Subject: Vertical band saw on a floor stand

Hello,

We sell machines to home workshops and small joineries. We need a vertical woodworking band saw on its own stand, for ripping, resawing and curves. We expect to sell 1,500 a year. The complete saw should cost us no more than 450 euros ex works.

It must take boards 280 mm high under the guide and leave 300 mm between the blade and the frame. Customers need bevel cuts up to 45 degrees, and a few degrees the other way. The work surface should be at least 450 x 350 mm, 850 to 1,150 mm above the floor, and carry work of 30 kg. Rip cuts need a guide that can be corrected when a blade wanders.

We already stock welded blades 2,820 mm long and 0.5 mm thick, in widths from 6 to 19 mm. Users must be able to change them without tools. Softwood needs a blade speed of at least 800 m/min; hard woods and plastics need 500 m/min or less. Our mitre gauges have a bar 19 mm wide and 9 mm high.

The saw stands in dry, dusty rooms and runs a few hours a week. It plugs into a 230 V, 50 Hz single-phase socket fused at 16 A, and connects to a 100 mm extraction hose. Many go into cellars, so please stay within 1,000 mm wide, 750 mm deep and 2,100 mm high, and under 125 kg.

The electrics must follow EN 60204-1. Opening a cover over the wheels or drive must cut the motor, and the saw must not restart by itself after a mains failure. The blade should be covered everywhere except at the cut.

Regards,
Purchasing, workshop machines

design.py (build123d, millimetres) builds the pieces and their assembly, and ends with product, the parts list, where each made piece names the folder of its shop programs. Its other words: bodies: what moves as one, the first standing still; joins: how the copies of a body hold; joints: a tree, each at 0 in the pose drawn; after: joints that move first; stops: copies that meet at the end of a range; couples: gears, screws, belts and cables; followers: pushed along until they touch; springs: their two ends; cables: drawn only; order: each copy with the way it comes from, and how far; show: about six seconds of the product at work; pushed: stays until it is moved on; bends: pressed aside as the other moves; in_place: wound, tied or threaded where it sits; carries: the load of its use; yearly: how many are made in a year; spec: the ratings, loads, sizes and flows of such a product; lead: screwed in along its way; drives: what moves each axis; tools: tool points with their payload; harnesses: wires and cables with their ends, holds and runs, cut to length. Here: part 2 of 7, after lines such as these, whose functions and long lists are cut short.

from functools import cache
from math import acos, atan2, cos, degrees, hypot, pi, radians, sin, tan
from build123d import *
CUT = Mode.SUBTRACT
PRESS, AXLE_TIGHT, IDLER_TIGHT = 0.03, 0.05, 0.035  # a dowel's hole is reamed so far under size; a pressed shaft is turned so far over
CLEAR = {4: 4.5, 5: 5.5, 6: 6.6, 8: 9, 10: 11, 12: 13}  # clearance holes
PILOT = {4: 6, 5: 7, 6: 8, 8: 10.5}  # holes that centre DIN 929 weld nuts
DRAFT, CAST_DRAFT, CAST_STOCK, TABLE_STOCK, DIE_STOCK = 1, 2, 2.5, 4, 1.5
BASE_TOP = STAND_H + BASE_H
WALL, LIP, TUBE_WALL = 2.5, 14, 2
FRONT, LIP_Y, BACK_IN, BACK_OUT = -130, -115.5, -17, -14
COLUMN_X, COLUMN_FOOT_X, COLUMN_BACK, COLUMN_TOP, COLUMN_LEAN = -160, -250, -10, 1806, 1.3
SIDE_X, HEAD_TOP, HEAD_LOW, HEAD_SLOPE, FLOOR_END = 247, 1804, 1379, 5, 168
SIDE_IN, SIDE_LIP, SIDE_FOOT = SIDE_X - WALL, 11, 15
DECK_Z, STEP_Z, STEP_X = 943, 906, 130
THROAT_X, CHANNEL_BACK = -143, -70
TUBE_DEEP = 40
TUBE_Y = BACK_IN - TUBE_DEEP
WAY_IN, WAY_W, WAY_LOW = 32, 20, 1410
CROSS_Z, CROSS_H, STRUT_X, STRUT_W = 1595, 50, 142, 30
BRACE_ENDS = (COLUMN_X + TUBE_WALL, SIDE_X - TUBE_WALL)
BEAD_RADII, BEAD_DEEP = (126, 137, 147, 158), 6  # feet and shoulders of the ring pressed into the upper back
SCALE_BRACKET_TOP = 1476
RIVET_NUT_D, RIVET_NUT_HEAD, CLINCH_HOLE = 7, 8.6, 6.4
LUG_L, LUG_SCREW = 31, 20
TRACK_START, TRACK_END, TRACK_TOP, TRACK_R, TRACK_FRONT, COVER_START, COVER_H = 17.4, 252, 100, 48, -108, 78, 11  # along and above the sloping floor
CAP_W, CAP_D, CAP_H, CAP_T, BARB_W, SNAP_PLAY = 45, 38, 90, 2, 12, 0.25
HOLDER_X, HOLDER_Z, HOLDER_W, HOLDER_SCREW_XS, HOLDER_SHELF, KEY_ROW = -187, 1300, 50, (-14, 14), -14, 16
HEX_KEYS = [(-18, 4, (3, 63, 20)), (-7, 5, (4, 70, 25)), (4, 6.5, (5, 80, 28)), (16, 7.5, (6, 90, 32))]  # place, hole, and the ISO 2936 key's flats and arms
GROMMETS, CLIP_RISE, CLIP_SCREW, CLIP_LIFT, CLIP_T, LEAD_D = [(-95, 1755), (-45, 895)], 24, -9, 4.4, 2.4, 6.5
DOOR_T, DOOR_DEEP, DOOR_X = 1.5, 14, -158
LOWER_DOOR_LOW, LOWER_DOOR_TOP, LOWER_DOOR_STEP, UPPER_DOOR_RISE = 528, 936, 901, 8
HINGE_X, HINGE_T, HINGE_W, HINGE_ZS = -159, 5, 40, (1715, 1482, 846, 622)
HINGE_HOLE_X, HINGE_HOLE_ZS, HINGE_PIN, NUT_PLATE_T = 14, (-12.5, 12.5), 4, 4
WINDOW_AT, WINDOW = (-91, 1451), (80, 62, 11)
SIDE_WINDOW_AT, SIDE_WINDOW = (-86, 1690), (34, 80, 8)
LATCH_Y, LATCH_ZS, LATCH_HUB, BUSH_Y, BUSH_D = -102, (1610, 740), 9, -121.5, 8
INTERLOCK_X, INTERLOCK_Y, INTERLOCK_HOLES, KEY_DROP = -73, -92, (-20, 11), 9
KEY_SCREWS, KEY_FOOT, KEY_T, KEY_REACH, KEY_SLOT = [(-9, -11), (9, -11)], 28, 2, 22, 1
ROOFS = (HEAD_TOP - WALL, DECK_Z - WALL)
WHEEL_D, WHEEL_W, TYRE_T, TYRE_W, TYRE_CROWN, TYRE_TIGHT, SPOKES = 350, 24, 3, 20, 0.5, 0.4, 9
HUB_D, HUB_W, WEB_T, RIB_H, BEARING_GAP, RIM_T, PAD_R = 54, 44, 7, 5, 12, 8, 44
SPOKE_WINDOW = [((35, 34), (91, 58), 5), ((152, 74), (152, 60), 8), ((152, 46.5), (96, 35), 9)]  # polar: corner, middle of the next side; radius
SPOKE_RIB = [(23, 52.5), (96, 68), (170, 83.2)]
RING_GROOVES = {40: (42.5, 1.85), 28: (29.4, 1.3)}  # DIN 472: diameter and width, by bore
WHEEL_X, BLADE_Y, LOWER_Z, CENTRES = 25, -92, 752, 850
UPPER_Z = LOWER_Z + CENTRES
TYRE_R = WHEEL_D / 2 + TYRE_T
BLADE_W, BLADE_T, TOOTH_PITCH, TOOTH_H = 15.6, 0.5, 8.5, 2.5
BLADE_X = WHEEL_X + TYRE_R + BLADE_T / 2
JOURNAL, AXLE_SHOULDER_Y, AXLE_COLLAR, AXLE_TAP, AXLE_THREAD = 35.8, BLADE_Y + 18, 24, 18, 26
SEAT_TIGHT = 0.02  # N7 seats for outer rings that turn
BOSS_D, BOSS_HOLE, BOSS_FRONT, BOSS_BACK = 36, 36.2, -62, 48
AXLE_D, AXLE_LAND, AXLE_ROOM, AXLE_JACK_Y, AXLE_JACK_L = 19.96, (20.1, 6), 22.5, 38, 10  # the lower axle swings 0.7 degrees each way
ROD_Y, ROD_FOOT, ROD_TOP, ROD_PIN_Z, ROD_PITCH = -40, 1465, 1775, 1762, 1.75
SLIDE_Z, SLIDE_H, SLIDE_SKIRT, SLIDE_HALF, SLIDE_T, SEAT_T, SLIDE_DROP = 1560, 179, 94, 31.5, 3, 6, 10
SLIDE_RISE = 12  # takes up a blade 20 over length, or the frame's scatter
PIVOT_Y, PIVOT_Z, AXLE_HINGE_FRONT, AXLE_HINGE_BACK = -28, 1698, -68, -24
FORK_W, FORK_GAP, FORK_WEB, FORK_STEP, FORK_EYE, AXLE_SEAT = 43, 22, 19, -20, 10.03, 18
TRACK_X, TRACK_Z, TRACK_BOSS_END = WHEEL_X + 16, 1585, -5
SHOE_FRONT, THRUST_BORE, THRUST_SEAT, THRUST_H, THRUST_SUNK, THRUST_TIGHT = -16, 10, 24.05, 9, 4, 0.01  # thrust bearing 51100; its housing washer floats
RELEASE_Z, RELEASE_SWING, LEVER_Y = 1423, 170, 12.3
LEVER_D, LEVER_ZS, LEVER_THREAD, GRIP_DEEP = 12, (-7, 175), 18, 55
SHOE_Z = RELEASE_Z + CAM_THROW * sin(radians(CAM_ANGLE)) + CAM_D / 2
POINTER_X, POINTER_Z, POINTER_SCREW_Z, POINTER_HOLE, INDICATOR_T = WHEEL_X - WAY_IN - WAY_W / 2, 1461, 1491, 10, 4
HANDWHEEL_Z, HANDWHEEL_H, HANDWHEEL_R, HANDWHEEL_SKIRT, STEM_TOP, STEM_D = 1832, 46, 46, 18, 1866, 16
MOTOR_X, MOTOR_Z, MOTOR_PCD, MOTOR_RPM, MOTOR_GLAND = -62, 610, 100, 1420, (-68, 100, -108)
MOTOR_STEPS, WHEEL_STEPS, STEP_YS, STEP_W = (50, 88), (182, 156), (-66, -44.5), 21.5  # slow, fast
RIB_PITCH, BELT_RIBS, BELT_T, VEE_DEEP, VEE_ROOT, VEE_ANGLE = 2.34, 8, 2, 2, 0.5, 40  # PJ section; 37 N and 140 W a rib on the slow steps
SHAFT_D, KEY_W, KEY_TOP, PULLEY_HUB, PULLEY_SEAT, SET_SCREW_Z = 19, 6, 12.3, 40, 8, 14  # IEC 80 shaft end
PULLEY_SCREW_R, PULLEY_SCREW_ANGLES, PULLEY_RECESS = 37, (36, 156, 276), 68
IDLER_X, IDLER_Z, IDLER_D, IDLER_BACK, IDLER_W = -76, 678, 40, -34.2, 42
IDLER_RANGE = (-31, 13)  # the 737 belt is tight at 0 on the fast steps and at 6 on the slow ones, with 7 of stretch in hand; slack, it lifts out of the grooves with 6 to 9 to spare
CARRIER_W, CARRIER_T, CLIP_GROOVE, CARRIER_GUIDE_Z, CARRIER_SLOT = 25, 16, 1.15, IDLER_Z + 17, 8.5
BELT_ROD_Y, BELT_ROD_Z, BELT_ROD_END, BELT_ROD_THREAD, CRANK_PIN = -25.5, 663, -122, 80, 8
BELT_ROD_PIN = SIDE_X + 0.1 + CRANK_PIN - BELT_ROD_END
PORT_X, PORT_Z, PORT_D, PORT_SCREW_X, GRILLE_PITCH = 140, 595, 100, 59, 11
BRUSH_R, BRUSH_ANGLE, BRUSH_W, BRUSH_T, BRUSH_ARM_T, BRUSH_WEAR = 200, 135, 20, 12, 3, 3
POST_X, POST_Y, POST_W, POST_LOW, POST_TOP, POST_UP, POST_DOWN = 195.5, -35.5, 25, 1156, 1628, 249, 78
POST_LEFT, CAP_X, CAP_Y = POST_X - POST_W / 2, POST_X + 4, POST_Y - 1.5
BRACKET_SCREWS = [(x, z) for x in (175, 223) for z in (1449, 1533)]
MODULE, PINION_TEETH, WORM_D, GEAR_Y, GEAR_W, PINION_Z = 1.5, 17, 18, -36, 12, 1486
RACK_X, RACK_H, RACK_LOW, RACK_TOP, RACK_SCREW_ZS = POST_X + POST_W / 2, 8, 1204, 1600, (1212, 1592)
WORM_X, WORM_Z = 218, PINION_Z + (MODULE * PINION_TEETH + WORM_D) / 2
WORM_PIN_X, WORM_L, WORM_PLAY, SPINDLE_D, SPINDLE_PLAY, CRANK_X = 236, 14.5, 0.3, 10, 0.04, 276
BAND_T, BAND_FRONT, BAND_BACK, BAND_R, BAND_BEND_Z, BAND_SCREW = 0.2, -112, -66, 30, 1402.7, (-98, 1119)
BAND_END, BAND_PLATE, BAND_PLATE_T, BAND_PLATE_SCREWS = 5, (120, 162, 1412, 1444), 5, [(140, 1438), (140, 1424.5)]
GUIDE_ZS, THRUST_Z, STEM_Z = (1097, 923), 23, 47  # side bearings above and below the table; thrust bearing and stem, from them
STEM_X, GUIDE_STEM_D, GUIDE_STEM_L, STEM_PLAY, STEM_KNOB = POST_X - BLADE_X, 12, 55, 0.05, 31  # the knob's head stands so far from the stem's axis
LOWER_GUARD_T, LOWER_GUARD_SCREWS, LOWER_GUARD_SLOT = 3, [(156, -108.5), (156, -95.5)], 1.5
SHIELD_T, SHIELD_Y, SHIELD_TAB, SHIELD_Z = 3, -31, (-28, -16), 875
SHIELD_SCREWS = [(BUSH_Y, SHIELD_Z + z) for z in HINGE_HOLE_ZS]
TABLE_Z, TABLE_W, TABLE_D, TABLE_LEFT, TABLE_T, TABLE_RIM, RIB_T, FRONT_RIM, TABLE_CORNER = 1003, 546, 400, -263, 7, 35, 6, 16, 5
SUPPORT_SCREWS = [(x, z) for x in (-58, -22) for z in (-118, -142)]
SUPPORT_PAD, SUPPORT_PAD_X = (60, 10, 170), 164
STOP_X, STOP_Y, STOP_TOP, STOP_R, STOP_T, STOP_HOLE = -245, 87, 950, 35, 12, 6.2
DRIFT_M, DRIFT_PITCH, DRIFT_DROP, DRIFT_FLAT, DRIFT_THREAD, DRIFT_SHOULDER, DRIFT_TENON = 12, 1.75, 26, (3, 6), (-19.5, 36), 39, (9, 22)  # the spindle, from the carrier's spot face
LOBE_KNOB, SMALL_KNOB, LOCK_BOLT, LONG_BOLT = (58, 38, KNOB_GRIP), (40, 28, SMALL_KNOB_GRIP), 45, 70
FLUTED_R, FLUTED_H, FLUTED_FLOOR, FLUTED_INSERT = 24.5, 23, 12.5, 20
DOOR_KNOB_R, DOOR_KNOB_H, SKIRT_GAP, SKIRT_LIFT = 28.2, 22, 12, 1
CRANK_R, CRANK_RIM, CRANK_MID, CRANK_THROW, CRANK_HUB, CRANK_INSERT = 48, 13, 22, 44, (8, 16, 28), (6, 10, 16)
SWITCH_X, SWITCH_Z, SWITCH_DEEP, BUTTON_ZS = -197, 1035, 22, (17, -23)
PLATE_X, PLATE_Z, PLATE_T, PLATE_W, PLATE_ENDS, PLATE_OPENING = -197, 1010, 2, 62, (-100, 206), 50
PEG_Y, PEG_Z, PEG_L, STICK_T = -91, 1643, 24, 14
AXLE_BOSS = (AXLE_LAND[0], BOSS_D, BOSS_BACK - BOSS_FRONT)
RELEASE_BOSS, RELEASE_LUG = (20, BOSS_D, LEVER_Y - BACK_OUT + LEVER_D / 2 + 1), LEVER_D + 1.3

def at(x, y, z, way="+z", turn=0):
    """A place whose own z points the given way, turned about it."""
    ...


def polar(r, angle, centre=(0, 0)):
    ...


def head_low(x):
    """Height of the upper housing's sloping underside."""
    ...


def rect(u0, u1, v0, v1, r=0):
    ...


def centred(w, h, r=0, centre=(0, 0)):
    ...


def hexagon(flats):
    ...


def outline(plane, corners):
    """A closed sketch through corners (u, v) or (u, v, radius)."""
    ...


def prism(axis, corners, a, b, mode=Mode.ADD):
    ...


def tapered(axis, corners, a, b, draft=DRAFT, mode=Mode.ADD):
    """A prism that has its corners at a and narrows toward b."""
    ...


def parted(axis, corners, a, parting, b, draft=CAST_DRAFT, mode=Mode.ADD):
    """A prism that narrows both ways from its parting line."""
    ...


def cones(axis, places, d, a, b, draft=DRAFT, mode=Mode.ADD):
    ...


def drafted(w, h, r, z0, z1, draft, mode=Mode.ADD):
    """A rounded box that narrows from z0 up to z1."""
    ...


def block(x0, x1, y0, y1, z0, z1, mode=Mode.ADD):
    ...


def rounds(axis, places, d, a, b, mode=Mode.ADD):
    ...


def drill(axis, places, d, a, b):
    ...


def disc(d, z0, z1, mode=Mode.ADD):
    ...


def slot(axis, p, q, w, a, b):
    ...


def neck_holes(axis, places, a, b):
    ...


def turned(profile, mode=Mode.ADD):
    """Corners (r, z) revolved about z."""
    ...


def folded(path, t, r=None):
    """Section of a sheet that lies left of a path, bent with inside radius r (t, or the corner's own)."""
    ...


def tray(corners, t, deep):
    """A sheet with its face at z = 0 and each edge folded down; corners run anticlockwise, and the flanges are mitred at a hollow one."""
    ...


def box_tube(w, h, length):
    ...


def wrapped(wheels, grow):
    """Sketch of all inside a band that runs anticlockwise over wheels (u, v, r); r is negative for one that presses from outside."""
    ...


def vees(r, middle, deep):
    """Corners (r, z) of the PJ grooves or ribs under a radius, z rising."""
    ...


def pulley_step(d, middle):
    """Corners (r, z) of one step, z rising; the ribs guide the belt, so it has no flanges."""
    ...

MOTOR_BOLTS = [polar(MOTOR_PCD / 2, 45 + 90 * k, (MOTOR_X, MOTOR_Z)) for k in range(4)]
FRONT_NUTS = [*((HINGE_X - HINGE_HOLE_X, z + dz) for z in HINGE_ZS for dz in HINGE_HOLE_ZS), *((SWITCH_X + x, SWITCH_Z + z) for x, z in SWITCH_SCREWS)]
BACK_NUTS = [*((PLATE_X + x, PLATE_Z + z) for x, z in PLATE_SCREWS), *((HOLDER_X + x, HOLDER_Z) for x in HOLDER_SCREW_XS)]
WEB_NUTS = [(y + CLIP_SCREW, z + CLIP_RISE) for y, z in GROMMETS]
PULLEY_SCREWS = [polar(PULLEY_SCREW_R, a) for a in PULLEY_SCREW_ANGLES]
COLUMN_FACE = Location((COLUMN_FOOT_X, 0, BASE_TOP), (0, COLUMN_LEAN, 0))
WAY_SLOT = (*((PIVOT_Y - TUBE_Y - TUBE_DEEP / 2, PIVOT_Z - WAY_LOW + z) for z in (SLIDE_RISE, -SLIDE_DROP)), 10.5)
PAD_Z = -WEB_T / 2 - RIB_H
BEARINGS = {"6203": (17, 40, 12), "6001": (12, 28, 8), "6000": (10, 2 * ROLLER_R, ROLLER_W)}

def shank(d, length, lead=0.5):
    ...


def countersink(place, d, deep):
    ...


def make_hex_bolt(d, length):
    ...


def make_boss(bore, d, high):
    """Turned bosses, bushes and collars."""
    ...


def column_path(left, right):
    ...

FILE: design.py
def make_column():
    with BuildPart() as p:
        prism(Plane(COLUMN_FACE), folded(column_path(0, 100), WALL, 3), -10, COLUMN_TOP)
        block(COLUMN_FOOT_X - 10, COLUMN_X, FRONT - 10, 0, BASE_TOP, COLUMN_TOP, Mode.INTERSECT)
        drill("y", FRONT_NUTS, PILOT[4], FRONT, FRONT + WALL)
        prism("y", centred(40, 84, 3, (SWITCH_X, SWITCH_Z)), FRONT, FRONT + WALL, CUT)
        prism("y", centred(PLATE_OPENING, PLATE_ENDS[1] - PLATE_ENDS[0] - 34, 3, (PLATE_X, PLATE_Z + sum(PLATE_ENDS) / 2)), COLUMN_BACK - WALL, COLUMN_BACK, CUT)
        drill("y", BACK_NUTS, PILOT[4], COLUMN_BACK - WALL, COLUMN_BACK)
        drill(Plane(COLUMN_FACE * at(0, PEG_Y, PEG_Z - BASE_TOP, "+x")), [(0, 0)], PILOT[6], 0, WALL)
    return p.part


def make_column_web():
    with BuildPart() as p:
        block(COLUMN_X - WALL, COLUMN_X, FRONT + WALL, COLUMN_BACK - WALL, BASE_TOP, COLUMN_TOP)
        drill("x", GROMMETS, 20, COLUMN_X - WALL, COLUMN_X)
        drill("x", WEB_NUTS, PILOT[4], COLUMN_X - WALL, COLUMN_X)
    return p.part


def make_column_cap():
    path = column_path(COLUMN_FOOT_X + (COLUMN_TOP - BASE_TOP) * tan(radians(COLUMN_LEAN)), COLUMN_X)
    with BuildPart() as p:
        prism("z", [path[0], *((x, y, 5) for x, y in path[1:-1]), path[-1]], COLUMN_TOP, COLUMN_TOP + WALL)
    return p.part


def make_blade_channel():
    with BuildPart() as p:
        prism("z", folded([(COLUMN_X + 4, FRONT + 2), (THROAT_X, FRONT + 2), (THROAT_X, CHANNEL_BACK), (COLUMN_X, CHANNEL_BACK)], DOOR_T), DECK_Z, HEAD_LOW)
    return p.part


def make_column_stiffener():
    path = [(COLUMN_X, CHANNEL_BACK), (THROAT_X, CHANNEL_BACK), (THROAT_X, BACK_IN), (COLUMN_X, BACK_IN)]
    with BuildPart() as p:
        prism("z", folded(path, TUBE_WALL), DECK_Z, ROOFS[0])
    return p.part


def upper_back_blank():
    with BuildPart(mode=Mode.PRIVATE) as p:
        prism("y", [(COLUMN_X, HEAD_LOW), (SIDE_X, head_low(SIDE_X)), (SIDE_X, HEAD_TOP), (COLUMN_X, HEAD_TOP)], BACK_IN, BACK_OUT)
    return p.part


def bead_path(inner, outer):
    """Corners (r, z) of the wall's inner face across the bead."""
    return [(inner, 0), *zip(BEAD_RADII, (0, BEAD_DEEP, BEAD_DEEP, 0)), (outer, 0)]


BEAD = at(WHEEL_X, BACK_IN, UPPER_Z, "+y")
UPPER_BACK_HOLES = [([(WHEEL_X, RELEASE_Z)], 21), (BRACKET_SCREWS, CLEAR[6]), ([(POST_X, PINION_Z)], PILOT[8])]
TRACKING_SLOT = ((TRACK_X, TRACK_Z + SLIDE_RISE), (TRACK_X, TRACK_Z - SLIDE_DROP), 18)


def make_upper_back():
    t, inner, outer = BACK_OUT - BACK_IN, BEAD_RADII[0] - 5, BEAD_RADII[-1] + 5
    with BuildPart() as p:
        add(upper_back_blank())
        for corners, mode in ((rect(inner, outer, 0, t), CUT), (folded(bead_path(inner, outer), t, 2 * t), Mode.ADD)):
            revolve(outline(Plane(BEAD * Rot(90, 0, 0)), corners), BEAD.z_axis, mode=mode)
        for places, d in UPPER_BACK_HOLES:
            drill("y", places, d, BACK_IN, BACK_OUT)
        slot("y", *TRACKING_SLOT, BACK_IN, BACK_OUT)
    return p.part


def make_scale_bracket():
    """Holds the tension scale close behind the pointer."""
    right, floor = POINTER_X - WAY_W / 2, WALL / cos(radians(HEAD_SLOPE))
    with BuildPart() as p:
        prism("x", folded([(BACK_IN, SCALE_BRACKET_TOP), (TUBE_Y, SCALE_BRACKET_TOP), (TUBE_Y, HEAD_LOW)], DOOR_T), THROAT_X, right)
        prism("y", [(THROAT_X, HEAD_LOW), (right, HEAD_LOW), *((x, head_low(x) + floor) for x in (right, THROAT_X))], TUBE_Y, BACK_IN, CUT)
    return p.part


def roof(z, x0, x1, lip):
    """A top wall with its front lip, notched and drilled for a door switch."""
    prism("x", folded([(BACK_IN, z), (LIP_Y, z), (LIP_Y, z - lip)], WALL), x0, x1)
    side = [(15, z - lip - 1, 0), (15, z - lip, 0), (11, z - lip, 2), (11, z - 7, 2)]
    prism("y", [(INTERLOCK_X + 1 + i * x, h, r) for i in (1, -1) for x, h, r in side[::i]], LIP_Y, LIP_Y + WALL, CUT)
    drill("z", [(INTERLOCK_X + x, INTERLOCK_Y) for x in INTERLOCK_HOLES], CLEAR[4], z - WALL, z)


def make_upper_roof():
    half = CAP_W / 2 + SNAP_PLAY
    with BuildPart() as p:
        roof(HEAD_TOP, COLUMN_X, SIDE_X, LIP)
        drill("z", [(WHEEL_X, ROD_Y)], 19, HEAD_TOP - WALL, HEAD_TOP)
        block(CAP_X - half, CAP_X + half, CAP_Y - CAP_D / 2 - SNAP_PLAY, BACK_IN, HEAD_TOP - WALL, HEAD_TOP, CUT)
    return p.part


def side_wall(z0, z1, latch_z):
    """A right-hand wall with its front lip and the square hole of a door knob's bolt."""
    prism("z", folded([(SIDE_X - SIDE_LIP, LIP_Y), (SIDE_X, LIP_Y), (SIDE_X, BACK_IN)], WALL), z0, z1)
    neck_holes("x", [(LATCH_Y, latch_z)], SIDE_IN, SIDE_X)


def make_upper_side():
    with BuildPart() as p:
        side_wall(head_low(SIDE_X), HEAD_TOP - LIP, LATCH_ZS[0])
        block(SIDE_X - SIDE_FOOT, SIDE_X - SIDE_LIP, LIP_Y, LIP_Y + WALL, head_low(SIDE_X), head_low(SIDE_X) + LIP)
        block(SIDE_IN, SIDE_X, LIP_Y + 2.5 * WALL, BACK_IN, HEAD_TOP - LIP, HEAD_TOP - WALL)
        prism("x", centred(*SIDE_WINDOW, SIDE_WINDOW_AT), SIDE_IN, SIDE_X, CUT)
        drill("x", [(GEAR_Y, WORM_Z)], CLEAR[SPINDLE_D], SIDE_IN, SIDE_X)
    return p.part


def make_upper_floor():
    with BuildPart() as p:
        prism("x", folded([(LIP_Y, LIP), (LIP_Y, 0), (BACK_IN, 0)], WALL), 0.25, FLOOR_END - COLUMN_X + 3)
        block(0, 5, LIP_Y, CHANNEL_BACK - 2, 0, LIP, CUT)
        block(0, TRACK_START, LIP_Y + 8, BACK_IN, 0, LIP, CUT)
    return p.part


def make_floor_end():
    """The floor goes on to the right of the guard."""
    with BuildPart() as p:
        prism("z", [(SIDE_X - SIDE_FOOT, LIP_Y + WALL), (SIDE_IN, LIP_Y + WALL, WALL + 0.5), (SIDE_IN, BACK_IN), (SIDE_X - SIDE_FOOT, BACK_IN)], 0, WALL)
    return p.part


def make_band_track():
    """Leads the guard band along the floor and up between the wheel and the rising blade."""
    top = (TRACK_START + (TRACK_TOP - WALL) * tan(radians(HEAD_SLOPE)), TRACK_TOP)
    with BuildPart() as p:
        prism("y", folded([top, (TRACK_START, WALL, TRACK_R), (TRACK_END, WALL)], DOOR_T), TRACK_FRONT, BAND_BACK + 5)
    return p.part


def make_band_cover():
    back, top = BAND_BACK + 7, WALL + COVER_H
    with BuildPart() as p:
        prism("x", folded([(back, WALL), (back, top), (TRACK_FRONT + 3, top)], DOOR_T), COVER_START, TRACK_END)
    return p.part


def make_tool_holder():
    """Rack for four hexagon keys."""
    with BuildPart() as p:
        prism("x", folded([(HOLDER_SHELF, KEY_ROW + 8), (HOLDER_SHELF, 0), (10, 0)], DOOR_T), -HOLDER_W / 2, HOLDER_W / 2)
        drill("z", [(x, 0) for x in HOLDER_SCREW_XS], CLEAR[4], 0, DOOR_T)
        for x, d, _ in HEX_KEYS:
            drill("y", [(x, KEY_ROW)], d, HOLDER_SHELF, 0)
    return p.part


def make_hex_key(flats, long, short):
    """It hangs from z = 0 by its short arm."""
    with BuildPart() as p:
        with BuildLine(Plane.YZ):
            FilletPolyline((0, flats - long), (0, flats / 2), (short - flats / 2, flats / 2), radius=0.6 * flats)
        sweep(outline(Plane.XY.offset(flats - long), hexagon(flats)))
    return p.part


def deck_path():
    return [(SIDE_X, STEP_Z), (STEP_X, STEP_Z), (STEP_X - DECK_Z + STEP_Z, DECK_Z), (COLUMN_X, DECK_Z)]


def make_lower_back():
    with BuildPart() as p:
        prism("y", [(COLUMN_X, BASE_TOP), (SIDE_X, BASE_TOP), *deck_path()], BACK_IN, BACK_OUT)
        for places, d in (([(WHEEL_X, LOWER_Z)], BOSS_HOLE),
                          ([(MOTOR_X, MOTOR_Z)], 80.5),  # IEC 80 B14 spigot
                          ([(PORT_X, PORT_Z)], PORT_D - 6),
                          ([(BLADE_X - STEM_X, GUIDE_ZS[1] - STEM_Z)], CLEAR[GUIDE_STEM_D]),
                          ([(PORT_X + i * PORT_SCREW_X, PORT_Z) for i in (-1, 1)], CLEAR[4]),
                          ([*MOTOR_BOLTS, (BLADE_X + STOP_X, STOP_TOP - STOP_R)], CLEAR[6]),
                          ([(BLADE_X + x, TABLE_Z + z) for x, z in SUPPORT_SCREWS], CLEAR[8])):
            drill("y", places, d, BACK_IN, BACK_OUT)
        slot("y", *((IDLER_X + x, CARRIER_GUIDE_Z) for x in IDLER_RANGE), CARRIER_SLOT, BACK_IN, BACK_OUT)
    return p.part


def make_lower_deck():
    knee = STEP_X - DECK_Z + STEP_Z - 12
    with BuildPart() as p:
        roof(DECK_Z, COLUMN_X, knee, LIP - 2)
        prism("y", folded([*deck_path()[:-1], (knee, DECK_Z)], WALL), LIP_Y, BACK_IN)
        block(knee, knee + WALL, LIP_Y, LIP_Y + 2.5 * WALL, DECK_Z - WALL, DECK_Z, CUT)
        prism("z", [(COLUMN_X, LIP_Y), (SIDE_X, LIP_Y, 2 * WALL), (SIDE_X, BACK_IN), (COLUMN_X, BACK_IN)], STEP_Z - WALL, DECK_Z, Mode.INTERSECT)
        block(COLUMN_X, COLUMN_X + 5, LIP_Y, CHANNEL_BACK - 2, DECK_Z - LIP, DECK_Z, CUT)
        block(COLUMN_X, COLUMN_X + 15, LIP_Y + 8, CHANNEL_BACK - 2, DECK_Z - LIP, DECK_Z, CUT)
        for right, back in ((30, 39), (-7, 56)):  # room for the lower guide and for its thrust bearing's shaft
            block(BLADE_X - 27, BLADE_X + right, LIP_Y, BLADE_Y + back, STEP_Z - WALL, STEP_Z, CUT)
        drill("z", LOWER_GUARD_SCREWS, PILOT[5], STEP_Z - WALL, STEP_Z)
    return p.part


def make_lower_side():
    with BuildPart() as p:
        side_wall(BASE_TOP, STEP_Z - WALL, LATCH_ZS[1])
        drill("x", [(BELT_ROD_Y, BELT_ROD_Z)], 8.3, SIDE_IN, SIDE_X)
    return p.part


def rivet_nut_hole(x, z):
    with Locations(at(x, -TUBE_DEEP / 2, z - WAY_LOW, "-y")):
        CounterSinkHole(RIVET_NUT_D / 2, RIVET_NUT_HEAD / 2, 2 * TUBE_WALL, 90)


@cache
def make_slide_way(pointer=False):
    """Upright tube that guides the tension slide; the left one carries the pointer."""
    with BuildPart() as p:
        box_tube(WAY_W, TUBE_DEEP, ROOFS[0] - WAY_LOW)
        slot("x", *WAY_SLOT, -WAY_W, WAY_W)
        if pointer:
            rivet_nut_hole(0, POINTER_SCREW_Z)
            drill("y", [(0, POINTER_Z - WAY_LOW)], POINTER_HOLE, -TUBE_DEEP, 0)
    return p.part


def make_left_brace():
    with BuildPart() as p:
        box_tube(TUBE_DEEP, CROSS_H, WHEEL_X - WAY_IN - WAY_W - THROAT_X)
    return p.part


def post_notch():
    """Where the post and its rack cross the right brace: from and to along it, and the floor."""
    start = WHEEL_X + WAY_IN + WAY_W
    return POST_LEFT - 3 - start, RACK_X + RACK_H + 3 - start, 5 - TUBE_DEEP / 2


def make_right_brace():
    start, end, floor = post_notch()
    with BuildPart() as p:
        box_tube(TUBE_DEEP, CROSS_H, SIDE_IN - WHEEL_X - WAY_IN - WAY_W)
        block(floor, TUBE_DEEP, -CROSS_H, CROSS_H, start, end, CUT)
    return p.part


def make_strut():
    with BuildPart() as p:
        box_tube(STRUT_W, TUBE_DEEP, CROSS_Z - CROSS_H / 2 - WAY_LOW)
        for x, z in BAND_PLATE_SCREWS:
            rivet_nut_hole(x - STRUT_X, z)
    return p.part


def make_rear_brace():
    with BuildPart() as p:
        box_tube(TUBE_DEEP, CROSS_H, BRACE_ENDS[1] - BRACE_ENDS[0])
        drill("x", [(0, WHEEL_X - BRACE_ENDS[0])], BOSS_HOLE, -TUBE_DEEP, TUBE_DEEP)
    return p.part


@cache
def make_brace_cap():
    with BuildPart() as p:
        prism("z", centred(TUBE_DEEP, CROSS_H, 2 * TUBE_WALL), 0, TUBE_WALL)
    return p.part


def make_support_pad():
    """Flat bar behind the trunnion support's screws; it leads the table's overhang into the deck and the rear brace."""
    (wide, t, long), top = SUPPORT_PAD, STEP_Z - WALL
    with BuildPart() as p:
        prism("z", centred(wide, t, 0, (SUPPORT_PAD_X, BACK_IN - t / 2)), top - long, top)
        drill("y", [(BLADE_X + x, TABLE_Z + z) for x, z in SUPPORT_SCREWS], CLEAR[8], BACK_IN - t, BACK_IN)
    return p.part


def lever_sweep():
    """What the release lever needs of its boss's end."""
    corner = polar(LEVER_D / 2 / sin(radians(RELEASE_SWING / 2)), -RELEASE_SWING / 2)
    end = polar(28, 180 - RELEASE_SWING, corner)
    return [(-27, -LEVER_D / 2), corner, end, (end[0], 26), (-27, 26)]


def make_release_boss():
    """Bearing of the release cam; the lug on its end stops the lever both ways."""
    with BuildPart() as p:
        add(make_boss(*RELEASE_BOSS))
        prism("z", lever_sweep(), RELEASE_BOSS[2] - RELEASE_LUG, RELEASE_BOSS[2], CUT)
    return p.part


def make_axle_boss():
    """The lower axle pivots in the short land; four screws at the back bring its wheel into the upper one's plane."""
    with BuildPart() as p:
        add(make_boss(*AXLE_BOSS))
        disc(AXLE_ROOM, AXLE_LAND[1], AXLE_BOSS[2], CUT)
        for axis in "xy":
            drill(axis, [(0, AXLE_JACK_Y - BOSS_FRONT)], 8, -BOSS_D, BOSS_D)
    return p.part


def make_guide_lug():
    with BuildPart() as p:
        prism("z", centred(POST_W, POST_W), 0, LUG_L)
        disc(GUIDE_STEM_D, 0, LUG_L, CUT)
        drill("y", [(0, LUG_SCREW)], 5, -POST_W, 0)
    return p.part


def make_post_cap():
    """Snaps into the roof from below; the flange is open under each barb."""
    half = CAP_W / 2
    with BuildPart() as p:
        drafted(CAP_W, CAP_D, 3, 0, CAP_H, DRAFT)
        fillet(p.edges().group_by(Axis.Z)[-1], CAP_T)
        prism("z", rect(-half - 4, half + 4, -CAP_D / 2 - 4, CAP_D / 2 + 0.8, 3), -CAP_T, 0)
        for i in (-1, 1):
            prism("y", [(i * (half - 0.5), WALL + SNAP_PLAY), (i * (half + 0.8), WALL + SNAP_PLAY), (i * (half - 0.5), WALL + 7)], -BARB_W / 2, BARB_W / 2)
            block(i * half, i * CAP_W, -BARB_W / 2 - 1, BARB_W / 2 + 1, -CAP_T, 0, CUT)
        drafted(CAP_W - 2 * CAP_T, CAP_D - 2 * CAP_T, 1.5, -CAP_T, CAP_H - CAP_T, DRAFT, CUT)
        fillet(p.edges(Select.LAST).group_by(Axis.Z)[-1], 0.8)
    return p.part


# ---------------------------------------------------------------- Doors, from the hinge line

def door_holes(low, hinge_zs, *edge_zs):
    drill("z", [(HINGE_HOLE_X, z + dz - low) for z in hinge_zs for dz in HINGE_HOLE_ZS], CLEAR[4], -DOOR_T, 0)
    drill("x", [(z - low, FRONT - BUSH_Y) for z in edge_zs], CLEAR[4], SIDE_X - HINGE_X - DOOR_T, SIDE_X - HINGE_X)


def make_upper_door():
    left, right = DOOR_X - HINGE_X, SIDE_X - HINGE_X
    with BuildPart() as p:
        tray([(left, UPPER_DOOR_RISE), (right, head_low(SIDE_X) - HEAD_LOW + UPPER_DOOR_RISE),
              (right, HEAD_TOP - HEAD_LOW), (left, HEAD_TOP - HEAD_LOW)], DOOR_T, DOOR_DEEP)
        prism("z", centred(*WINDOW, (WINDOW_AT[0] - HINGE_X, WINDOW_AT[1] - HEAD_LOW)), -DOOR_T, 0, CUT)
        door_holes(HEAD_LOW, HINGE_ZS[:2], LATCH_ZS[0])
    return p.part


def make_lower_door():
    left, right, knee = DOOR_X - HINGE_X, SIDE_X - HINGE_X, STEP_X - HINGE_X
    top, step = LOWER_DOOR_TOP - LOWER_DOOR_LOW, LOWER_DOOR_STEP - LOWER_DOOR_LOW
    tab = (BLADE_X + sum(SHIELD_TAB) / 2 - HINGE_X, FRONT - BLADE_Y - SHIELD_Y - SHIELD_T / 2)
    with BuildPart() as p:
        tray([(left, 0), (right, 0), (right, step), (knee, step), (knee - top + step, top), (left, top)], DOOR_T, DOOR_DEEP)
        door_holes(LOWER_DOOR_LOW, HINGE_ZS[2:], LATCH_ZS[1], *(z for _, z in SHIELD_SCREWS))
        prism("y", centred(SHIELD_TAB[1] - SHIELD_TAB[0] + 2, SHIELD_T + 0.5, 0, tab), step - DOOR_T, step, CUT)  # takes the shield's tab
    return p.part


def make_window(w, h, r, sheet):
    low, catch = -sheet - 3, -sheet - SNAP_PLAY
    with BuildPart() as p:
        prism("z", centred(w + 5, h + 5, r + 2.5), 0, 1.5)
        fillet(p.edges().group_by(Axis.Z)[-1], 0.8)
        tapered("z", centred(w - 0.4, h - 0.4, r), 0, low)
        for i in (-1, 1):
            prism("y", [(i * (w / 2 - 0.4), catch), (i * (w / 2 + 0.45), catch), (i * (w / 2 - 0.4), low)], -BARB_W / 2, BARB_W / 2)
        tapered("z", centred(w - 3, h - 3, r - 1.3), low, 0, mode=CUT)
        fillet(p.edges(Select.LAST).group_by(Axis.Z)[-1], 0.5)
    return p.part


@cache
def make_hinge_leaf(side):
    """Half of a 40 x 40 hinge of seven knuckles: side -1 lies on the column and carries the pin."""
    knuckle, half = HINGE_W / 7, HINGE_W / 2
    with BuildPart() as p:
        prism("y", [(0, -half), (side * half, -half, 3), (side * half, half, 3), (0, half)], 0, HINGE_T)
        disc(2 * HINGE_T - 0.4, -half, half)
        for k in range(1 if side < 0 else 0, 7, 2):
            block(-HINGE_T - 0.2, HINGE_T + 0.2, -HINGE_T, HINGE_T, k * knuckle - half - 0.05, (k + 1) * knuckle - half + 0.05, CUT)
        disc(HINGE_PIN if side < 0 else HINGE_PIN + 0.1, -half, half, CUT)
        for z in HINGE_HOLE_ZS:
            countersink(at(side * HINGE_HOLE_X, 0, z, "-y"), 4, HINGE_T)
    return p.part


@cache
def make_nut_plate():
    with BuildPart() as p:
        prism("z", centred(9, 36, 2), 0, NUT_PLATE_T)
        drill("z", [(0, z) for z in HINGE_HOLE_ZS], 4, 0, NUT_PLATE_T)
    return p.part


@cache
def make_door_knob():
    """Star knob whose skirt closes round the door's bush; a gap in the skirt lets it out."""
    skirt, r, high, web = LATCH_Y - BUSH_Y + BUSH_D / 2 + 0.2, DOOR_KNOB_R, DOOR_KNOB_H, 3
    with BuildPart() as p:
        turned([(3.1, 1.2), (4.8, 1.2), (4.8, 0), (7, 0), (7.1, LATCH_HUB - web, 1), (12, LATCH_HUB - web, 1.5), (12.1, LATCH_HUB, 0.8), (skirt, LATCH_HUB, 0.8),
                (skirt + 0.2, SKIRT_LIFT), (r, SKIRT_LIFT), (r - 0.4, high, 0.8), (r - 4, high), (r - 4.2, LATCH_HUB + web, 1),
                (9.6, LATCH_HUB + web, 1), (9.5, LATCH_HUB, 0.8), (3.2, LATCH_HUB)])
        cones("z", [polar(r + 7.4, 45 * k + 22.5) for k in range(8)], 18.8, high, 0, mode=CUT)
        tapered("z", rect(-SKIRT_GAP / 2, SKIRT_GAP / 2, -r - 1, -15), 0, LATCH_HUB, 3, CUT)
    return p.part


@cache
def make_key_plate():
    with BuildPart() as p:
        prism("z", centred(KEY_FOOT, 12, 2), 0, NUT_PLATE_T)
        drill("z", [(x, 0) for x, _ in KEY_SCREWS], 4, 0, NUT_PLATE_T)
    return p.part


@cache
def make_door_key():
    """The switch's own angled key: its window turns the cam both ways, and its slots line it up with the mouth."""
    with BuildPart() as p:
        prism("x", folded([(KEY_REACH, KEY_T / 2), (0, KEY_T / 2), (0, -6)], KEY_T), -4, 4)
        prism("y", rect(-KEY_FOOT / 2, KEY_FOOT / 2, -17, -5, 2), 0, KEY_T)
        block(-2, 2, KEY_REACH - 7, KEY_REACH - 2, -KEY_T, KEY_T, CUT)
        for x, z in KEY_SCREWS:
            slot("y", (x, z - KEY_SLOT), (x, z + KEY_SLOT), CLEAR[4], 0, KEY_T)
    return p.part


@cache
def make_door_switch():
    with BuildPart() as p:
        prism("z", rect(-49, 15, -18, 16, 1.5), -16, 0)
        block(-6, 10, -20, -8, -KEY_DROP - 3, -KEY_DROP + 3, CUT)
        drill("z", [(x, 0) for x in INTERLOCK_HOLES], 4, -16, 0)
    return p.part


# ---------------------------------------------------------------- Knobs and handwheels

def knob_waist(d, high):
    return high - 0.22 * d

@cache
def make_lobe_knob(d, high, grip=0, cored=True):
    """Cushion knob with three finger hollows in its rim, moulded over an M8 bolt or over the drift spindle's tenon."""
    r, waist, dish = d / 2, knob_waist(d, high), 0.23 * d
    neck = waist - (high - waist) * 1.15 * r / (1.75 * r - dish)
    with BuildPart() as p:
        turned([(0, neck), (0.6 * r, neck), (1.75 * r, waist, 0.18 * d), (dish, high), (0, high)])
        with BuildPart(mode=Mode.PRIVATE) as finger:
            turned([(0, -r), (1.55 * r, -r), (1.4 * r, 0), (1.55 * r, r), (0, r)])
        with Locations((0, 0, waist)), PolarLocations(2.26 * r, 3, 60):
            add(finger.part, mode=CUT)
        if cored:
            turned([(0, 0), (0.58 * r, 0), (0.54 * r, high - 10, 2), (0, high - 10)], CUT)
            turned([(0, high - 3), (dish - 0.8, high - 3, 0.5), (dish - 0.3, high + 1), (0, high + 1)], CUT)
        turned([(0, 0), (0.18 * d, 0), (0.19 * d, high - 9), (0, high - 9)])
        if grip:
            with Locations((0, 0, grip)):
                add(make_hex_bolt(8, LOCK_BOLT), mode=CUT)
        else:
            with Locations((0, 0, -DRIFT_SHOULDER)):
                add(drift_spindle_blank(), mode=CUT)
    return p.part


@cache
def make_fluted_knob(r, bore):
    """Cupped knob with eight flutes, moulded over a threaded insert."""
    flutes, hub, under, t = [polar(r + 7, 45 * k + 22.5) for k in range(8)], bore / 2 + 3.6, FLUTED_FLOOR - 3, 2.5
    with BuildPart() as p:
        with BuildPart(mode=Mode.PRIVATE) as cup:
            turned([(0, FLUTED_FLOOR), (r - t - 0.3, FLUTED_FLOOR, 1.5), (r - t, FLUTED_H), (0, FLUTED_H)])
            cones("z", flutes, 18 + 2 * t, under, FLUTED_H, mode=CUT)
        turned([(0, 0), (hub, 0), (hub + 0.3, under, 1), (r - 0.3, under, 3), (r, FLUTED_H), (0, FLUTED_H)])
        cones("z", flutes, 18, under, FLUTED_H, mode=CUT)
        add(cup.part, mode=CUT)
        disc(bore, 0, FLUTED_H, CUT)
    return p.part


def make_tension_handwheel():
    """A fluted rim of U section round a dished web."""
    r, top, low, seat, bore = HANDWHEEL_R, HANDWHEEL_H, HANDWHEEL_SKIRT, STEM_TOP + 0.5 - HANDWHEEL_Z, STEM_D / 2 + 0.13
    flutes = [polar(r + 9, 45 * k + 22.5) for k in range(8)]
    with BuildPart() as p:
        with BuildPart(mode=Mode.PRIVATE) as channel:
            turned([(r - 12, low), (r - 3, low), (r - 4.8, top - 9, 10), (r - 11.5, top - 4, 0.8)])
            cones("z", flutes, 31, top, low, mode=CUT)
        turned([(bore + 0.4, 0), (bore + 3, 0), (bore + 3.6, seat, 1), (r - 15, seat, 1), (r - 14.6, low), (r, low), (r - 0.1, low + 5, 20), (r - 2, top - 7.5, 13),
                (r - 12, top, 4), (r - 14.5, top, 1), (r - 15, seat + 3, 1), (0, seat + 3), (0, seat), (bore, seat, 0.8)])
        cones("z", flutes, 25, top, low, mode=CUT)
        add(channel.part, mode=CUT)
        drill("y", [(0, CRANK_PIN)], 4, -15, 15)
    return p.part


@cache
def make_crank_wheel(rim, throw):
    """Moulded over its steel hub and the handle's threaded insert."""
    with BuildPart() as p:
        with BuildSketch(Plane.XZ):
            with Locations(Pos(rim, CRANK_MID) * Rot(0, 0, -60)):
                Circle(CRANK_RIM / 2)
        revolve(axis=Axis.Z)
        with BuildPart(mode=Mode.PRIVATE) as spoke:
            with BuildSketch(Plane.YZ.offset(10)):
                with Locations((0, CRANK_MID)):
                    SlotOverall(12, 7)
            extrude(amount=rim - 11)
        with PolarLocations(0, 3):
            add(spoke.part)
        for x, d, half, wall in ((0, CRANK_HUB[1], CRANK_HUB[2] - CRANK_MID, 7), (throw, CRANK_INSERT[1], CRANK_INSERT[2] / 2, 3.5)):
            r = d / 2 + wall
            with BuildPart(mode=Mode.PRIVATE) as boss:
                turned([(0, -half), (r, -half, 1), (r + 0.5, 0, 10), (r, half, 1), (0, half)])
            with Locations(Pos(x, 0, CRANK_MID) * Rot(0, 0, 50)):
                add(boss.part)
            drill("z", [(x, 0)], d, 0, 2 * CRANK_MID)
    return p.part


@cache
def make_crank_hub():
    with BuildPart() as p:
        add(make_boss(*CRANK_HUB))
        drill("y", [(0, CRANK_PIN)], 3, -10, 10)
    return p.part


@cache
def make_crank_handle():
    with BuildPart() as p:
        turned([*shank(6, 12), (3, 0), (6.5, 0), (6.5, 6), (9, 48, 5), (0, 48)])
    return p.part


# ---------------------------------------------------------------- Wheels, blade and drive

def wheel_grooves():
    """Lower edges of the two circlip grooves."""
    seat = BEARING_GAP / 2 + BEARINGS["6203"][2]
    return seat, -seat - RING_GROOVES[40][1]


@cache
def make_upper_wheel():
    rim, hub, web, inner = WHEEL_D / 2, HUB_D / 2, WEB_T / 2, WHEEL_D / 2 - RIM_T
    half, tyre, bore = WHEEL_W / 2, TYRE_W / 2, (BEARINGS["6203"][1] - SEAT_TIGHT) / 2
    flank = [(7, web - 0.5, 0), (2.8, web + 0.6, 2.5), (2.2, web + RIB_H - 0.5, 1.8)]
    with BuildPart() as p:
        turned([(0, HUB_W / 2), (hub, HUB_W / 2), (hub + 0.8, web, 3), (inner - 0.6, web, 3), (inner, half), (rim + 1, half), (rim + 1, tyre), (rim, tyre),
                (rim, -tyre), (rim + 1, -tyre), (rim + 1, -half), (inner, -half), (inner - 0.6, -web, 3), (PAD_R + 0.2, -web, 1.5), (PAD_R, PAD_Z),
                (hub, PAD_Z), (hub, 0.5 - HUB_W / 2), (hub - 0.5, -HUB_W / 2), (0, -HUB_W / 2)])
        with BuildSketch(Plane.XY.offset(web), mode=Mode.PRIVATE) as opening:
            with BuildLine():
                for k, (corner, _, _) in enumerate(SPOKE_WINDOW):
                    ThreePointArc(*(polar(*c) for c in (*SPOKE_WINDOW[k - 1][:2], corner)))
            make_face()
            for corner, _, r in SPOKE_WINDOW:
                fillet(opening.vertices().sort_by_distance((*polar(*corner), 0))[0], r)
        with BuildPart(mode=Mode.PRIVATE) as window:
            extrude(opening.sketch, -web)
            draft(window.faces().filter_by(GeomType.CYLINDER), Plane.XY.offset(web), -10)
            mirror(about=Plane.XY)
        with BuildPart(mode=Mode.PRIVATE) as rib:
            with BuildLine(mode=Mode.PRIVATE):
                spine = ThreePointArc(*(polar(*c) for c in SPOKE_RIB))
            crest = flank + [(-u, v, r) for u, v, r in flank[::-1]]
            sweep(outline(Plane(spine @ 0, x_dir=Vector(0, 0, 1).cross(spine % 0), z_dir=spine % 0), crest + [(-u, -v, r) for u, v, r in crest]), spine)
        with PolarLocations(0, SPOKES):
            add(rib.part)
            add(window.part, mode=CUT)
        turned([(0, -HUB_W / 2), (bore + 0.5, -HUB_W / 2), (bore, 0.8 - HUB_W / 2), (bore, HUB_W / 2 - 0.8), (bore + 0.5, HUB_W / 2), (0, HUB_W / 2)], CUT)
        for z in wheel_grooves():
            disc(RING_GROOVES[40][0], z, z + RING_GROOVES[40][1], CUT)
    return p.part


def make_lower_wheel():
    with BuildPart() as p:
        add(make_upper_wheel())
        drill("z", PULLEY_SCREWS, 6, -HUB_W, HUB_W)
    return p.part


@cache
def make_tyre():
    """Crowned; stretched over the rim and cemented in its groove. On its seat it grows by as much as the tensioned blade does, 1.3 all round."""
    bore, edge, half = (WHEEL_D - TYRE_TIGHT) / 2, TYRE_R - TYRE_CROWN, TYRE_W / 2
    with BuildPart() as p:
        with BuildSketch(Plane.XZ):
            with BuildLine():
                Polyline((edge, half), (bore, half), (bore, -half), (edge, -half))
                ThreePointArc((edge, -half), (TYRE_R, 0), (edge, half))
            make_face()
        revolve(axis=Axis.Z)
    return p.part


def make_blade():
    wheels = [(0, 0, TYRE_R), (0, CENTRES, TYRE_R)]
    straight, curved, edge = round(CENTRES / TOOTH_PITCH), round(pi * TYRE_R / TOOTH_PITCH), BLADE_W / 2
    half = [Pos(TYRE_R, (k + 0.5) * TOOTH_PITCH) for k in range(straight)]
    half += [Pos(0, CENTRES) * Rot(0, 0, (k + 0.5) * 180 / curved) * Pos(TYRE_R, 0) for k in range(curved)]
    with BuildPart() as gullet:
        prism("x", [(-3.9, edge + 0.05), (3, edge - TOOTH_H), (3.9, edge + 0.05)], -1, 2)
    with BuildPart() as p:
        extrude(wrapped(wheels, BLADE_T), edge, both=True)
        extrude(wrapped(wheels, 0), edge, both=True, mode=CUT)
        with Locations(*half, *(Pos(0, CENTRES) * Rot(0, 0, 180) * place for place in half)):
            add(gullet.part, mode=CUT)
    return p.part


def axle_journal(collar):
    """A collar that ends at z = 0, and on it the seat of two 6203 bearings, tapped M8."""
    r, seat = AXLE_COLLAR / 2, BEARINGS["6203"][0] / 2
    return [(r - 0.5, collar), (r, collar + 0.5), (r, -0.5), (r - 0.5, 0), (seat, 0), (seat, JOURNAL - 1), (seat - 0.5, JOURNAL),
            (4, JOURNAL), (4, JOURNAL - AXLE_TAP), (0, JOURNAL - AXLE_TAP)]


def make_upper_axle():
    collar, seat = AXLE_SHOULDER_Y - AXLE_HINGE_FRONT, (AXLE_SEAT + AXLE_TIGHT) / 2
    with BuildPart() as p:
        turned([(0, collar - 18.5), (8.5, collar - 18.5), (seat, collar - 17.5), (seat, collar), *axle_journal(collar)])
    return p.part


def make_lower_axle():
    collar, neck = AXLE_SHOULDER_Y - BOSS_FRONT, AXLE_SHOULDER_Y - BOSS_BACK + 3
    with BuildPart() as p:
        turned([*shank(16, AXLE_THREAD - neck, 1.3), (8, neck), (9.5, neck), (AXLE_D / 2, neck + 1), (AXLE_D / 2, collar), *axle_journal(collar)])
    return p.part


def make_wheel_pulley():
    """Centred on the lower wheel's hub, and screwed to its pad."""
    (slow, fast), bore, edge = (BLADE_Y - y for y in STEP_YS), HUB_D / 2 + 0.02, STEP_W / 2
    with BuildPart() as p:
        turned([(bore + 0.8, PAD_Z), (bore, PAD_Z - 0.8), (bore, slow), (PAD_R, slow), (PAD_R + 1, slow + 1), (PULLEY_RECESS - 1, slow + 1, 3), (PULLEY_RECESS, fast - edge),
                *pulley_step(WHEEL_STEPS[1], fast), *pulley_step(WHEEL_STEPS[0], slow), (PAD_R, slow + edge, 2), (PAD_R, PAD_Z - 0.5), (PAD_R - 0.5, PAD_Z)])
        drill("z", PULLEY_SCREWS, CLEAR[6], slow, PAD_Z)
    return p.part


def make_motor_pulley():
    (slow, fast), bore, hub, edge = (BACK_OUT - y for y in STEP_YS), SHAFT_D / 2, PULLEY_HUB / 2, STEP_W / 2
    with BuildPart() as p:
        turned([(bore, PULLEY_SEAT), (hub - 0.5, PULLEY_SEAT), (hub, PULLEY_SEAT + 0.5), (hub, fast - edge, 1),
                *pulley_step(MOTOR_STEPS[1], fast), *pulley_step(MOTOR_STEPS[0], slow), (bore, slow + edge)])
        block(0, KEY_TOP, -KEY_W / 2, KEY_W / 2, 0, slow + edge, CUT)
        for axis in "xy":
            drill(axis, [(0, SET_SCREW_Z)], 6, 0, hub)
    return p.part


def make_motor_case():
    """IEC 80 B14 single-phase motor with a brake under its cowl; the flange's seat is z = 0."""
    (x, y, z), lid, end = MOTOR_GLAND, 114, -290
    with BuildPart() as p:
        turned([(9.6, 3), (40, 3), (40, 0), (60, 0), (60, -14), (70, -26), (70, -165), (79, -165), (79, end, 16), (0, end), (0, -30), (9.6, -30)])
        with Locations((0, 0, -98)), PolarLocations(73, 28):
            Box(11, 2.5, 130)
        prism("y", centred(96, 96, 8, (0, z)), 55, lid)  # terminal box and its lid
        prism("y", centred(100, 100, 10, (0, z)), lid, lid + 8)
        fillet(p.edges().group_by(Axis.Y)[-1], 3)
        rounds("y", [c[:2] for c in centred(78, 78, 0, (0, z))], 7, lid, lid + 10)
        prism("x", [(y + u, z + v) for u, v in hexagon(22)], x + 6, -48)
        rounds("x", [(y, z)], 18, x, -48)
        rounds("z", [polar(96, 38)], 42, z - 47, z + 47)  # capacitor
        with Locations((0, 0, -18)), PolarLocations(66, 4, 45):
            Cylinder(7, 16)
        drill("z", [polar(MOTOR_PCD / 2, 45 + 90 * k) for k in range(4)], 6, -18, 0)
        with Locations((0, 0, end)), PolarLocations(40, 18):
            Box(36, 5, 4, mode=CUT)
    return p.part


def make_motor_shaft():
    r, key = SHAFT_D / 2 - 0.01, KEY_W / 2 - 0.015
    with BuildPart() as p:
        turned([(0, -29.9), (r, -29.9), (r, 39), (r - 1, 40), (0, 40)])
        block(6, 12, -key, key, 5, 37)
    return p.part


def make_belt():
    wheels = [(0, 0, MOTOR_STEPS[1] / 2), (WHEEL_X - MOTOR_X, LOWER_Z - MOTOR_Z, WHEEL_STEPS[1] / 2),
              (IDLER_X - MOTOR_X, IDLER_Z - MOTOR_Z, -IDLER_D / 2 - BELT_T)]
    half, path = BELT_RIBS * RIB_PITCH / 2, wrapped(wheels, 0).face().outer_wire()
    start = Plane(path @ 0, x_dir=(path % 0).cross(Vector(0, 0, 1)), z_dir=path % 0)
    with BuildPart() as p:
        sweep(outline(start, [(0, -half), *vees(0, 0, VEE_DEEP - 0.3), (0, half), (BELT_T, half), (BELT_T, -half)]), path)
    return p.part


def idler_grooves():
    width = BEARINGS["6001"][2]
    return width, IDLER_W - width - RING_GROOVES[28][1]


def make_idler():
    """Its bearings are pressed in against two circlips."""
    bore, r = (BEARINGS["6001"][1] - SEAT_TIGHT) / 2, IDLER_D / 2
    with BuildPart() as p:
        turned([(bore, 0.8), (bore + 0.5, 0), (r, 0, 1), (r, IDLER_W, 1), (bore + 0.5, IDLER_W), (bore, IDLER_W - 0.8)])
        for z in idler_grooves():
            disc(RING_GROOVES[28][0], z, z + RING_GROOVES[28][1], CUT)
    return p.part


def make_idler_shaft():
    """Its tail is pressed into the carrier, H7/s6."""
    tail, end = 12 + IDLER_TIGHT, IDLER_W + CLIP_GROOVE
    with BuildPart() as p:
        turned([*shank(tail, CARRIER_T), (tail / 2, -1), (8, -1), (8, 0), (6, 0), (6, IDLER_W), (5.75, IDLER_W), (5.75, end),
                (6, end), (6, end + 1.5), (5.5, end + 2), (0, end + 2)])
    return p.part


def make_idler_carrier():
    """Nut of the belt rod; a shoulder screw guides it in the back wall's slot."""
    half, guide = CARRIER_W / 2, CARRIER_GUIDE_Z - IDLER_Z
    with BuildPart() as p:
        block(-half, half, BELT_ROD_Z - IDLER_Z - 8, guide + 9, -1 - CARRIER_T, -1)
        drill("z", [(0, guide)], 6, -1 - CARRIER_T, -1)
        with Locations((0, 0, -1)):
            CounterSinkHole(6, 6.5, CARRIER_T, 90)
        drill("x", [(BELT_ROD_Z - IDLER_Z, IDLER_BACK - BELT_ROD_Y)], 8, -half, half)
    return p.part


def make_belt_rod():
    with BuildPart() as p:
        disc(8, 0, BELT_ROD_PIN + 12)
        chamfer(p.edges().filter_by(GeomType.CIRCLE), 0.8)
        drill("y", [(0, BELT_ROD_PIN)], 3, -5, 5)
    return p.part


def make_set_collar():
    with BuildPart() as p:
        turned(rect(4, 8, 0, 8))
        drill("x", [(0, 4)], 4, -8, 0)
    return p.part


def make_dust_port():
    r, long, screws = PORT_D / 2, 45, [(i * PORT_SCREW_X, 0) for i in (-1, 1)]
    with BuildPart() as p:
        prism("z", centred(2 * PORT_SCREW_X + 16, PORT_D + 10, 24), 0, 3)
        turned([(0, 2), (r + 3, 2), (r + 3, 3), (r + 0.2, 3, 1.5), (r - 0.5, long, 1), (0, long)])  # takes a 100 mm hose
        turned([(0, 0), (r - 3, 0), (r - 2.5, long), (0, long)], CUT)
        for y in (GRILLE_PITCH * (k - 3.5) for k in range(8)):  # slots of 8 keep a finger from the wheel
            reach = (r * r - y * y) ** 0.5
            block(-reach, reach, y - 1.5, y + 1.5, 0, 3)
        cones("z", screws, 9, 3, 12)
        drill("z", screws, 3.3, 0, 12)
    return p.part


def make_brush():
    """Eight tufts; x runs away from the tyre."""
    with BuildPart() as p:
        prism("y", centred(BRUSH_W, WHEEL_W, 2), -BRUSH_T / 2, BRUSH_T / 2)
        rounds("x", [(i * BRUSH_T / 4, (k - 1.5) * TYRE_W / 4) for i in (-1, 1) for k in range(4)], 4, TYRE_R - BRUSH_R, 0)
        drill("y", [(0, 0)], CLEAR[6], -BRUSH_T, BRUSH_T)
    return p.part


def make_brush_bracket():
    """Its slot takes up the bristles' wear."""
    half, near, far = BRUSH_W / 2 + 1, BRUSH_T / 2, BRUSH_T / 2 + BRUSH_ARM_T
    with BuildPart() as p:
        prism("y", [(-half, BLADE_Y - BACK_IN), (half, BLADE_Y - BACK_IN), (half, WHEEL_W / 2, 4), (-half, WHEEL_W / 2, 4)], near, far)
        slot("y", (-BRUSH_WEAR, 0), (BRUSH_WEAR, 0), CLEAR[6], near, far)
    return p.part


# ---------------------------------------------------------------- Tension unit, from the rod's axis

SLIDE_BACK, SHOE_SEAT = BACK_IN - 0.2 - ROD_Y, ROD_FOOT - THRUST_H - SHOE_Z
FORK_FRONT, FORK_BACK, FORK_DROP = AXLE_HINGE_FRONT - PIVOT_Y, AXLE_HINGE_BACK - PIVOT_Y, UPPER_Z - PIVOT_Z


def slide_channel():
    with BuildPart(mode=Mode.PRIVATE) as p:
        prism("z", folded([(SLIDE_HALF, -14), (SLIDE_HALF, SLIDE_BACK), (-SLIDE_HALF, SLIDE_BACK), (-SLIDE_HALF, -14)], SLIDE_T), -SLIDE_SKIRT, SLIDE_H)
        prism("y", centred(FORK_W + 0.6, 40, 1, (0, PIVOT_Z - SLIDE_Z - 3)), 0, SLIDE_BACK, CUT)
        drill("y", [(TRACK_X - WHEEL_X, TRACK_Z - SLIDE_Z)], CLEAR[8], 0, SLIDE_BACK)
    return p.part


def make_slide_bracket():
    with BuildPart() as p:
        add(slide_channel())
        drill("x", [(PIVOT_Y - ROD_Y, PIVOT_Z - SLIDE_Z)], 10 - PRESS, -SLIDE_HALF, SLIDE_HALF)
    return p.part


@cache
def make_slide_seat():
    half, back = SLIDE_HALF - SLIDE_T, SLIDE_BACK - SLIDE_T
    with BuildPart() as p:
        prism("z", [(-half, -16), (half, -16), (half, back, 4), (-half, back, 4)], 0, SEAT_T)
        disc(12.5, 0, SEAT_T, CUT)
    return p.part


def fork_core():
    web, foot, neck = FORK_FRONT + FORK_WEB, FORK_DROP - 45, FORK_DROP + 30
    with BuildPart(mode=Mode.PRIVATE) as p:
        parted("x", [(web, foot, 4), (35, foot, 4), (35, 30, 4), (FORK_FRONT - 15, 30, 4), (FORK_FRONT - 15, neck, 4), (web, neck, 4)], -FORK_GAP / 2, 0, FORK_GAP / 2)
        fillet(p.edges().group_by(Axis.X)[0] + p.edges().group_by(Axis.X)[-1], 3)
    return p.part
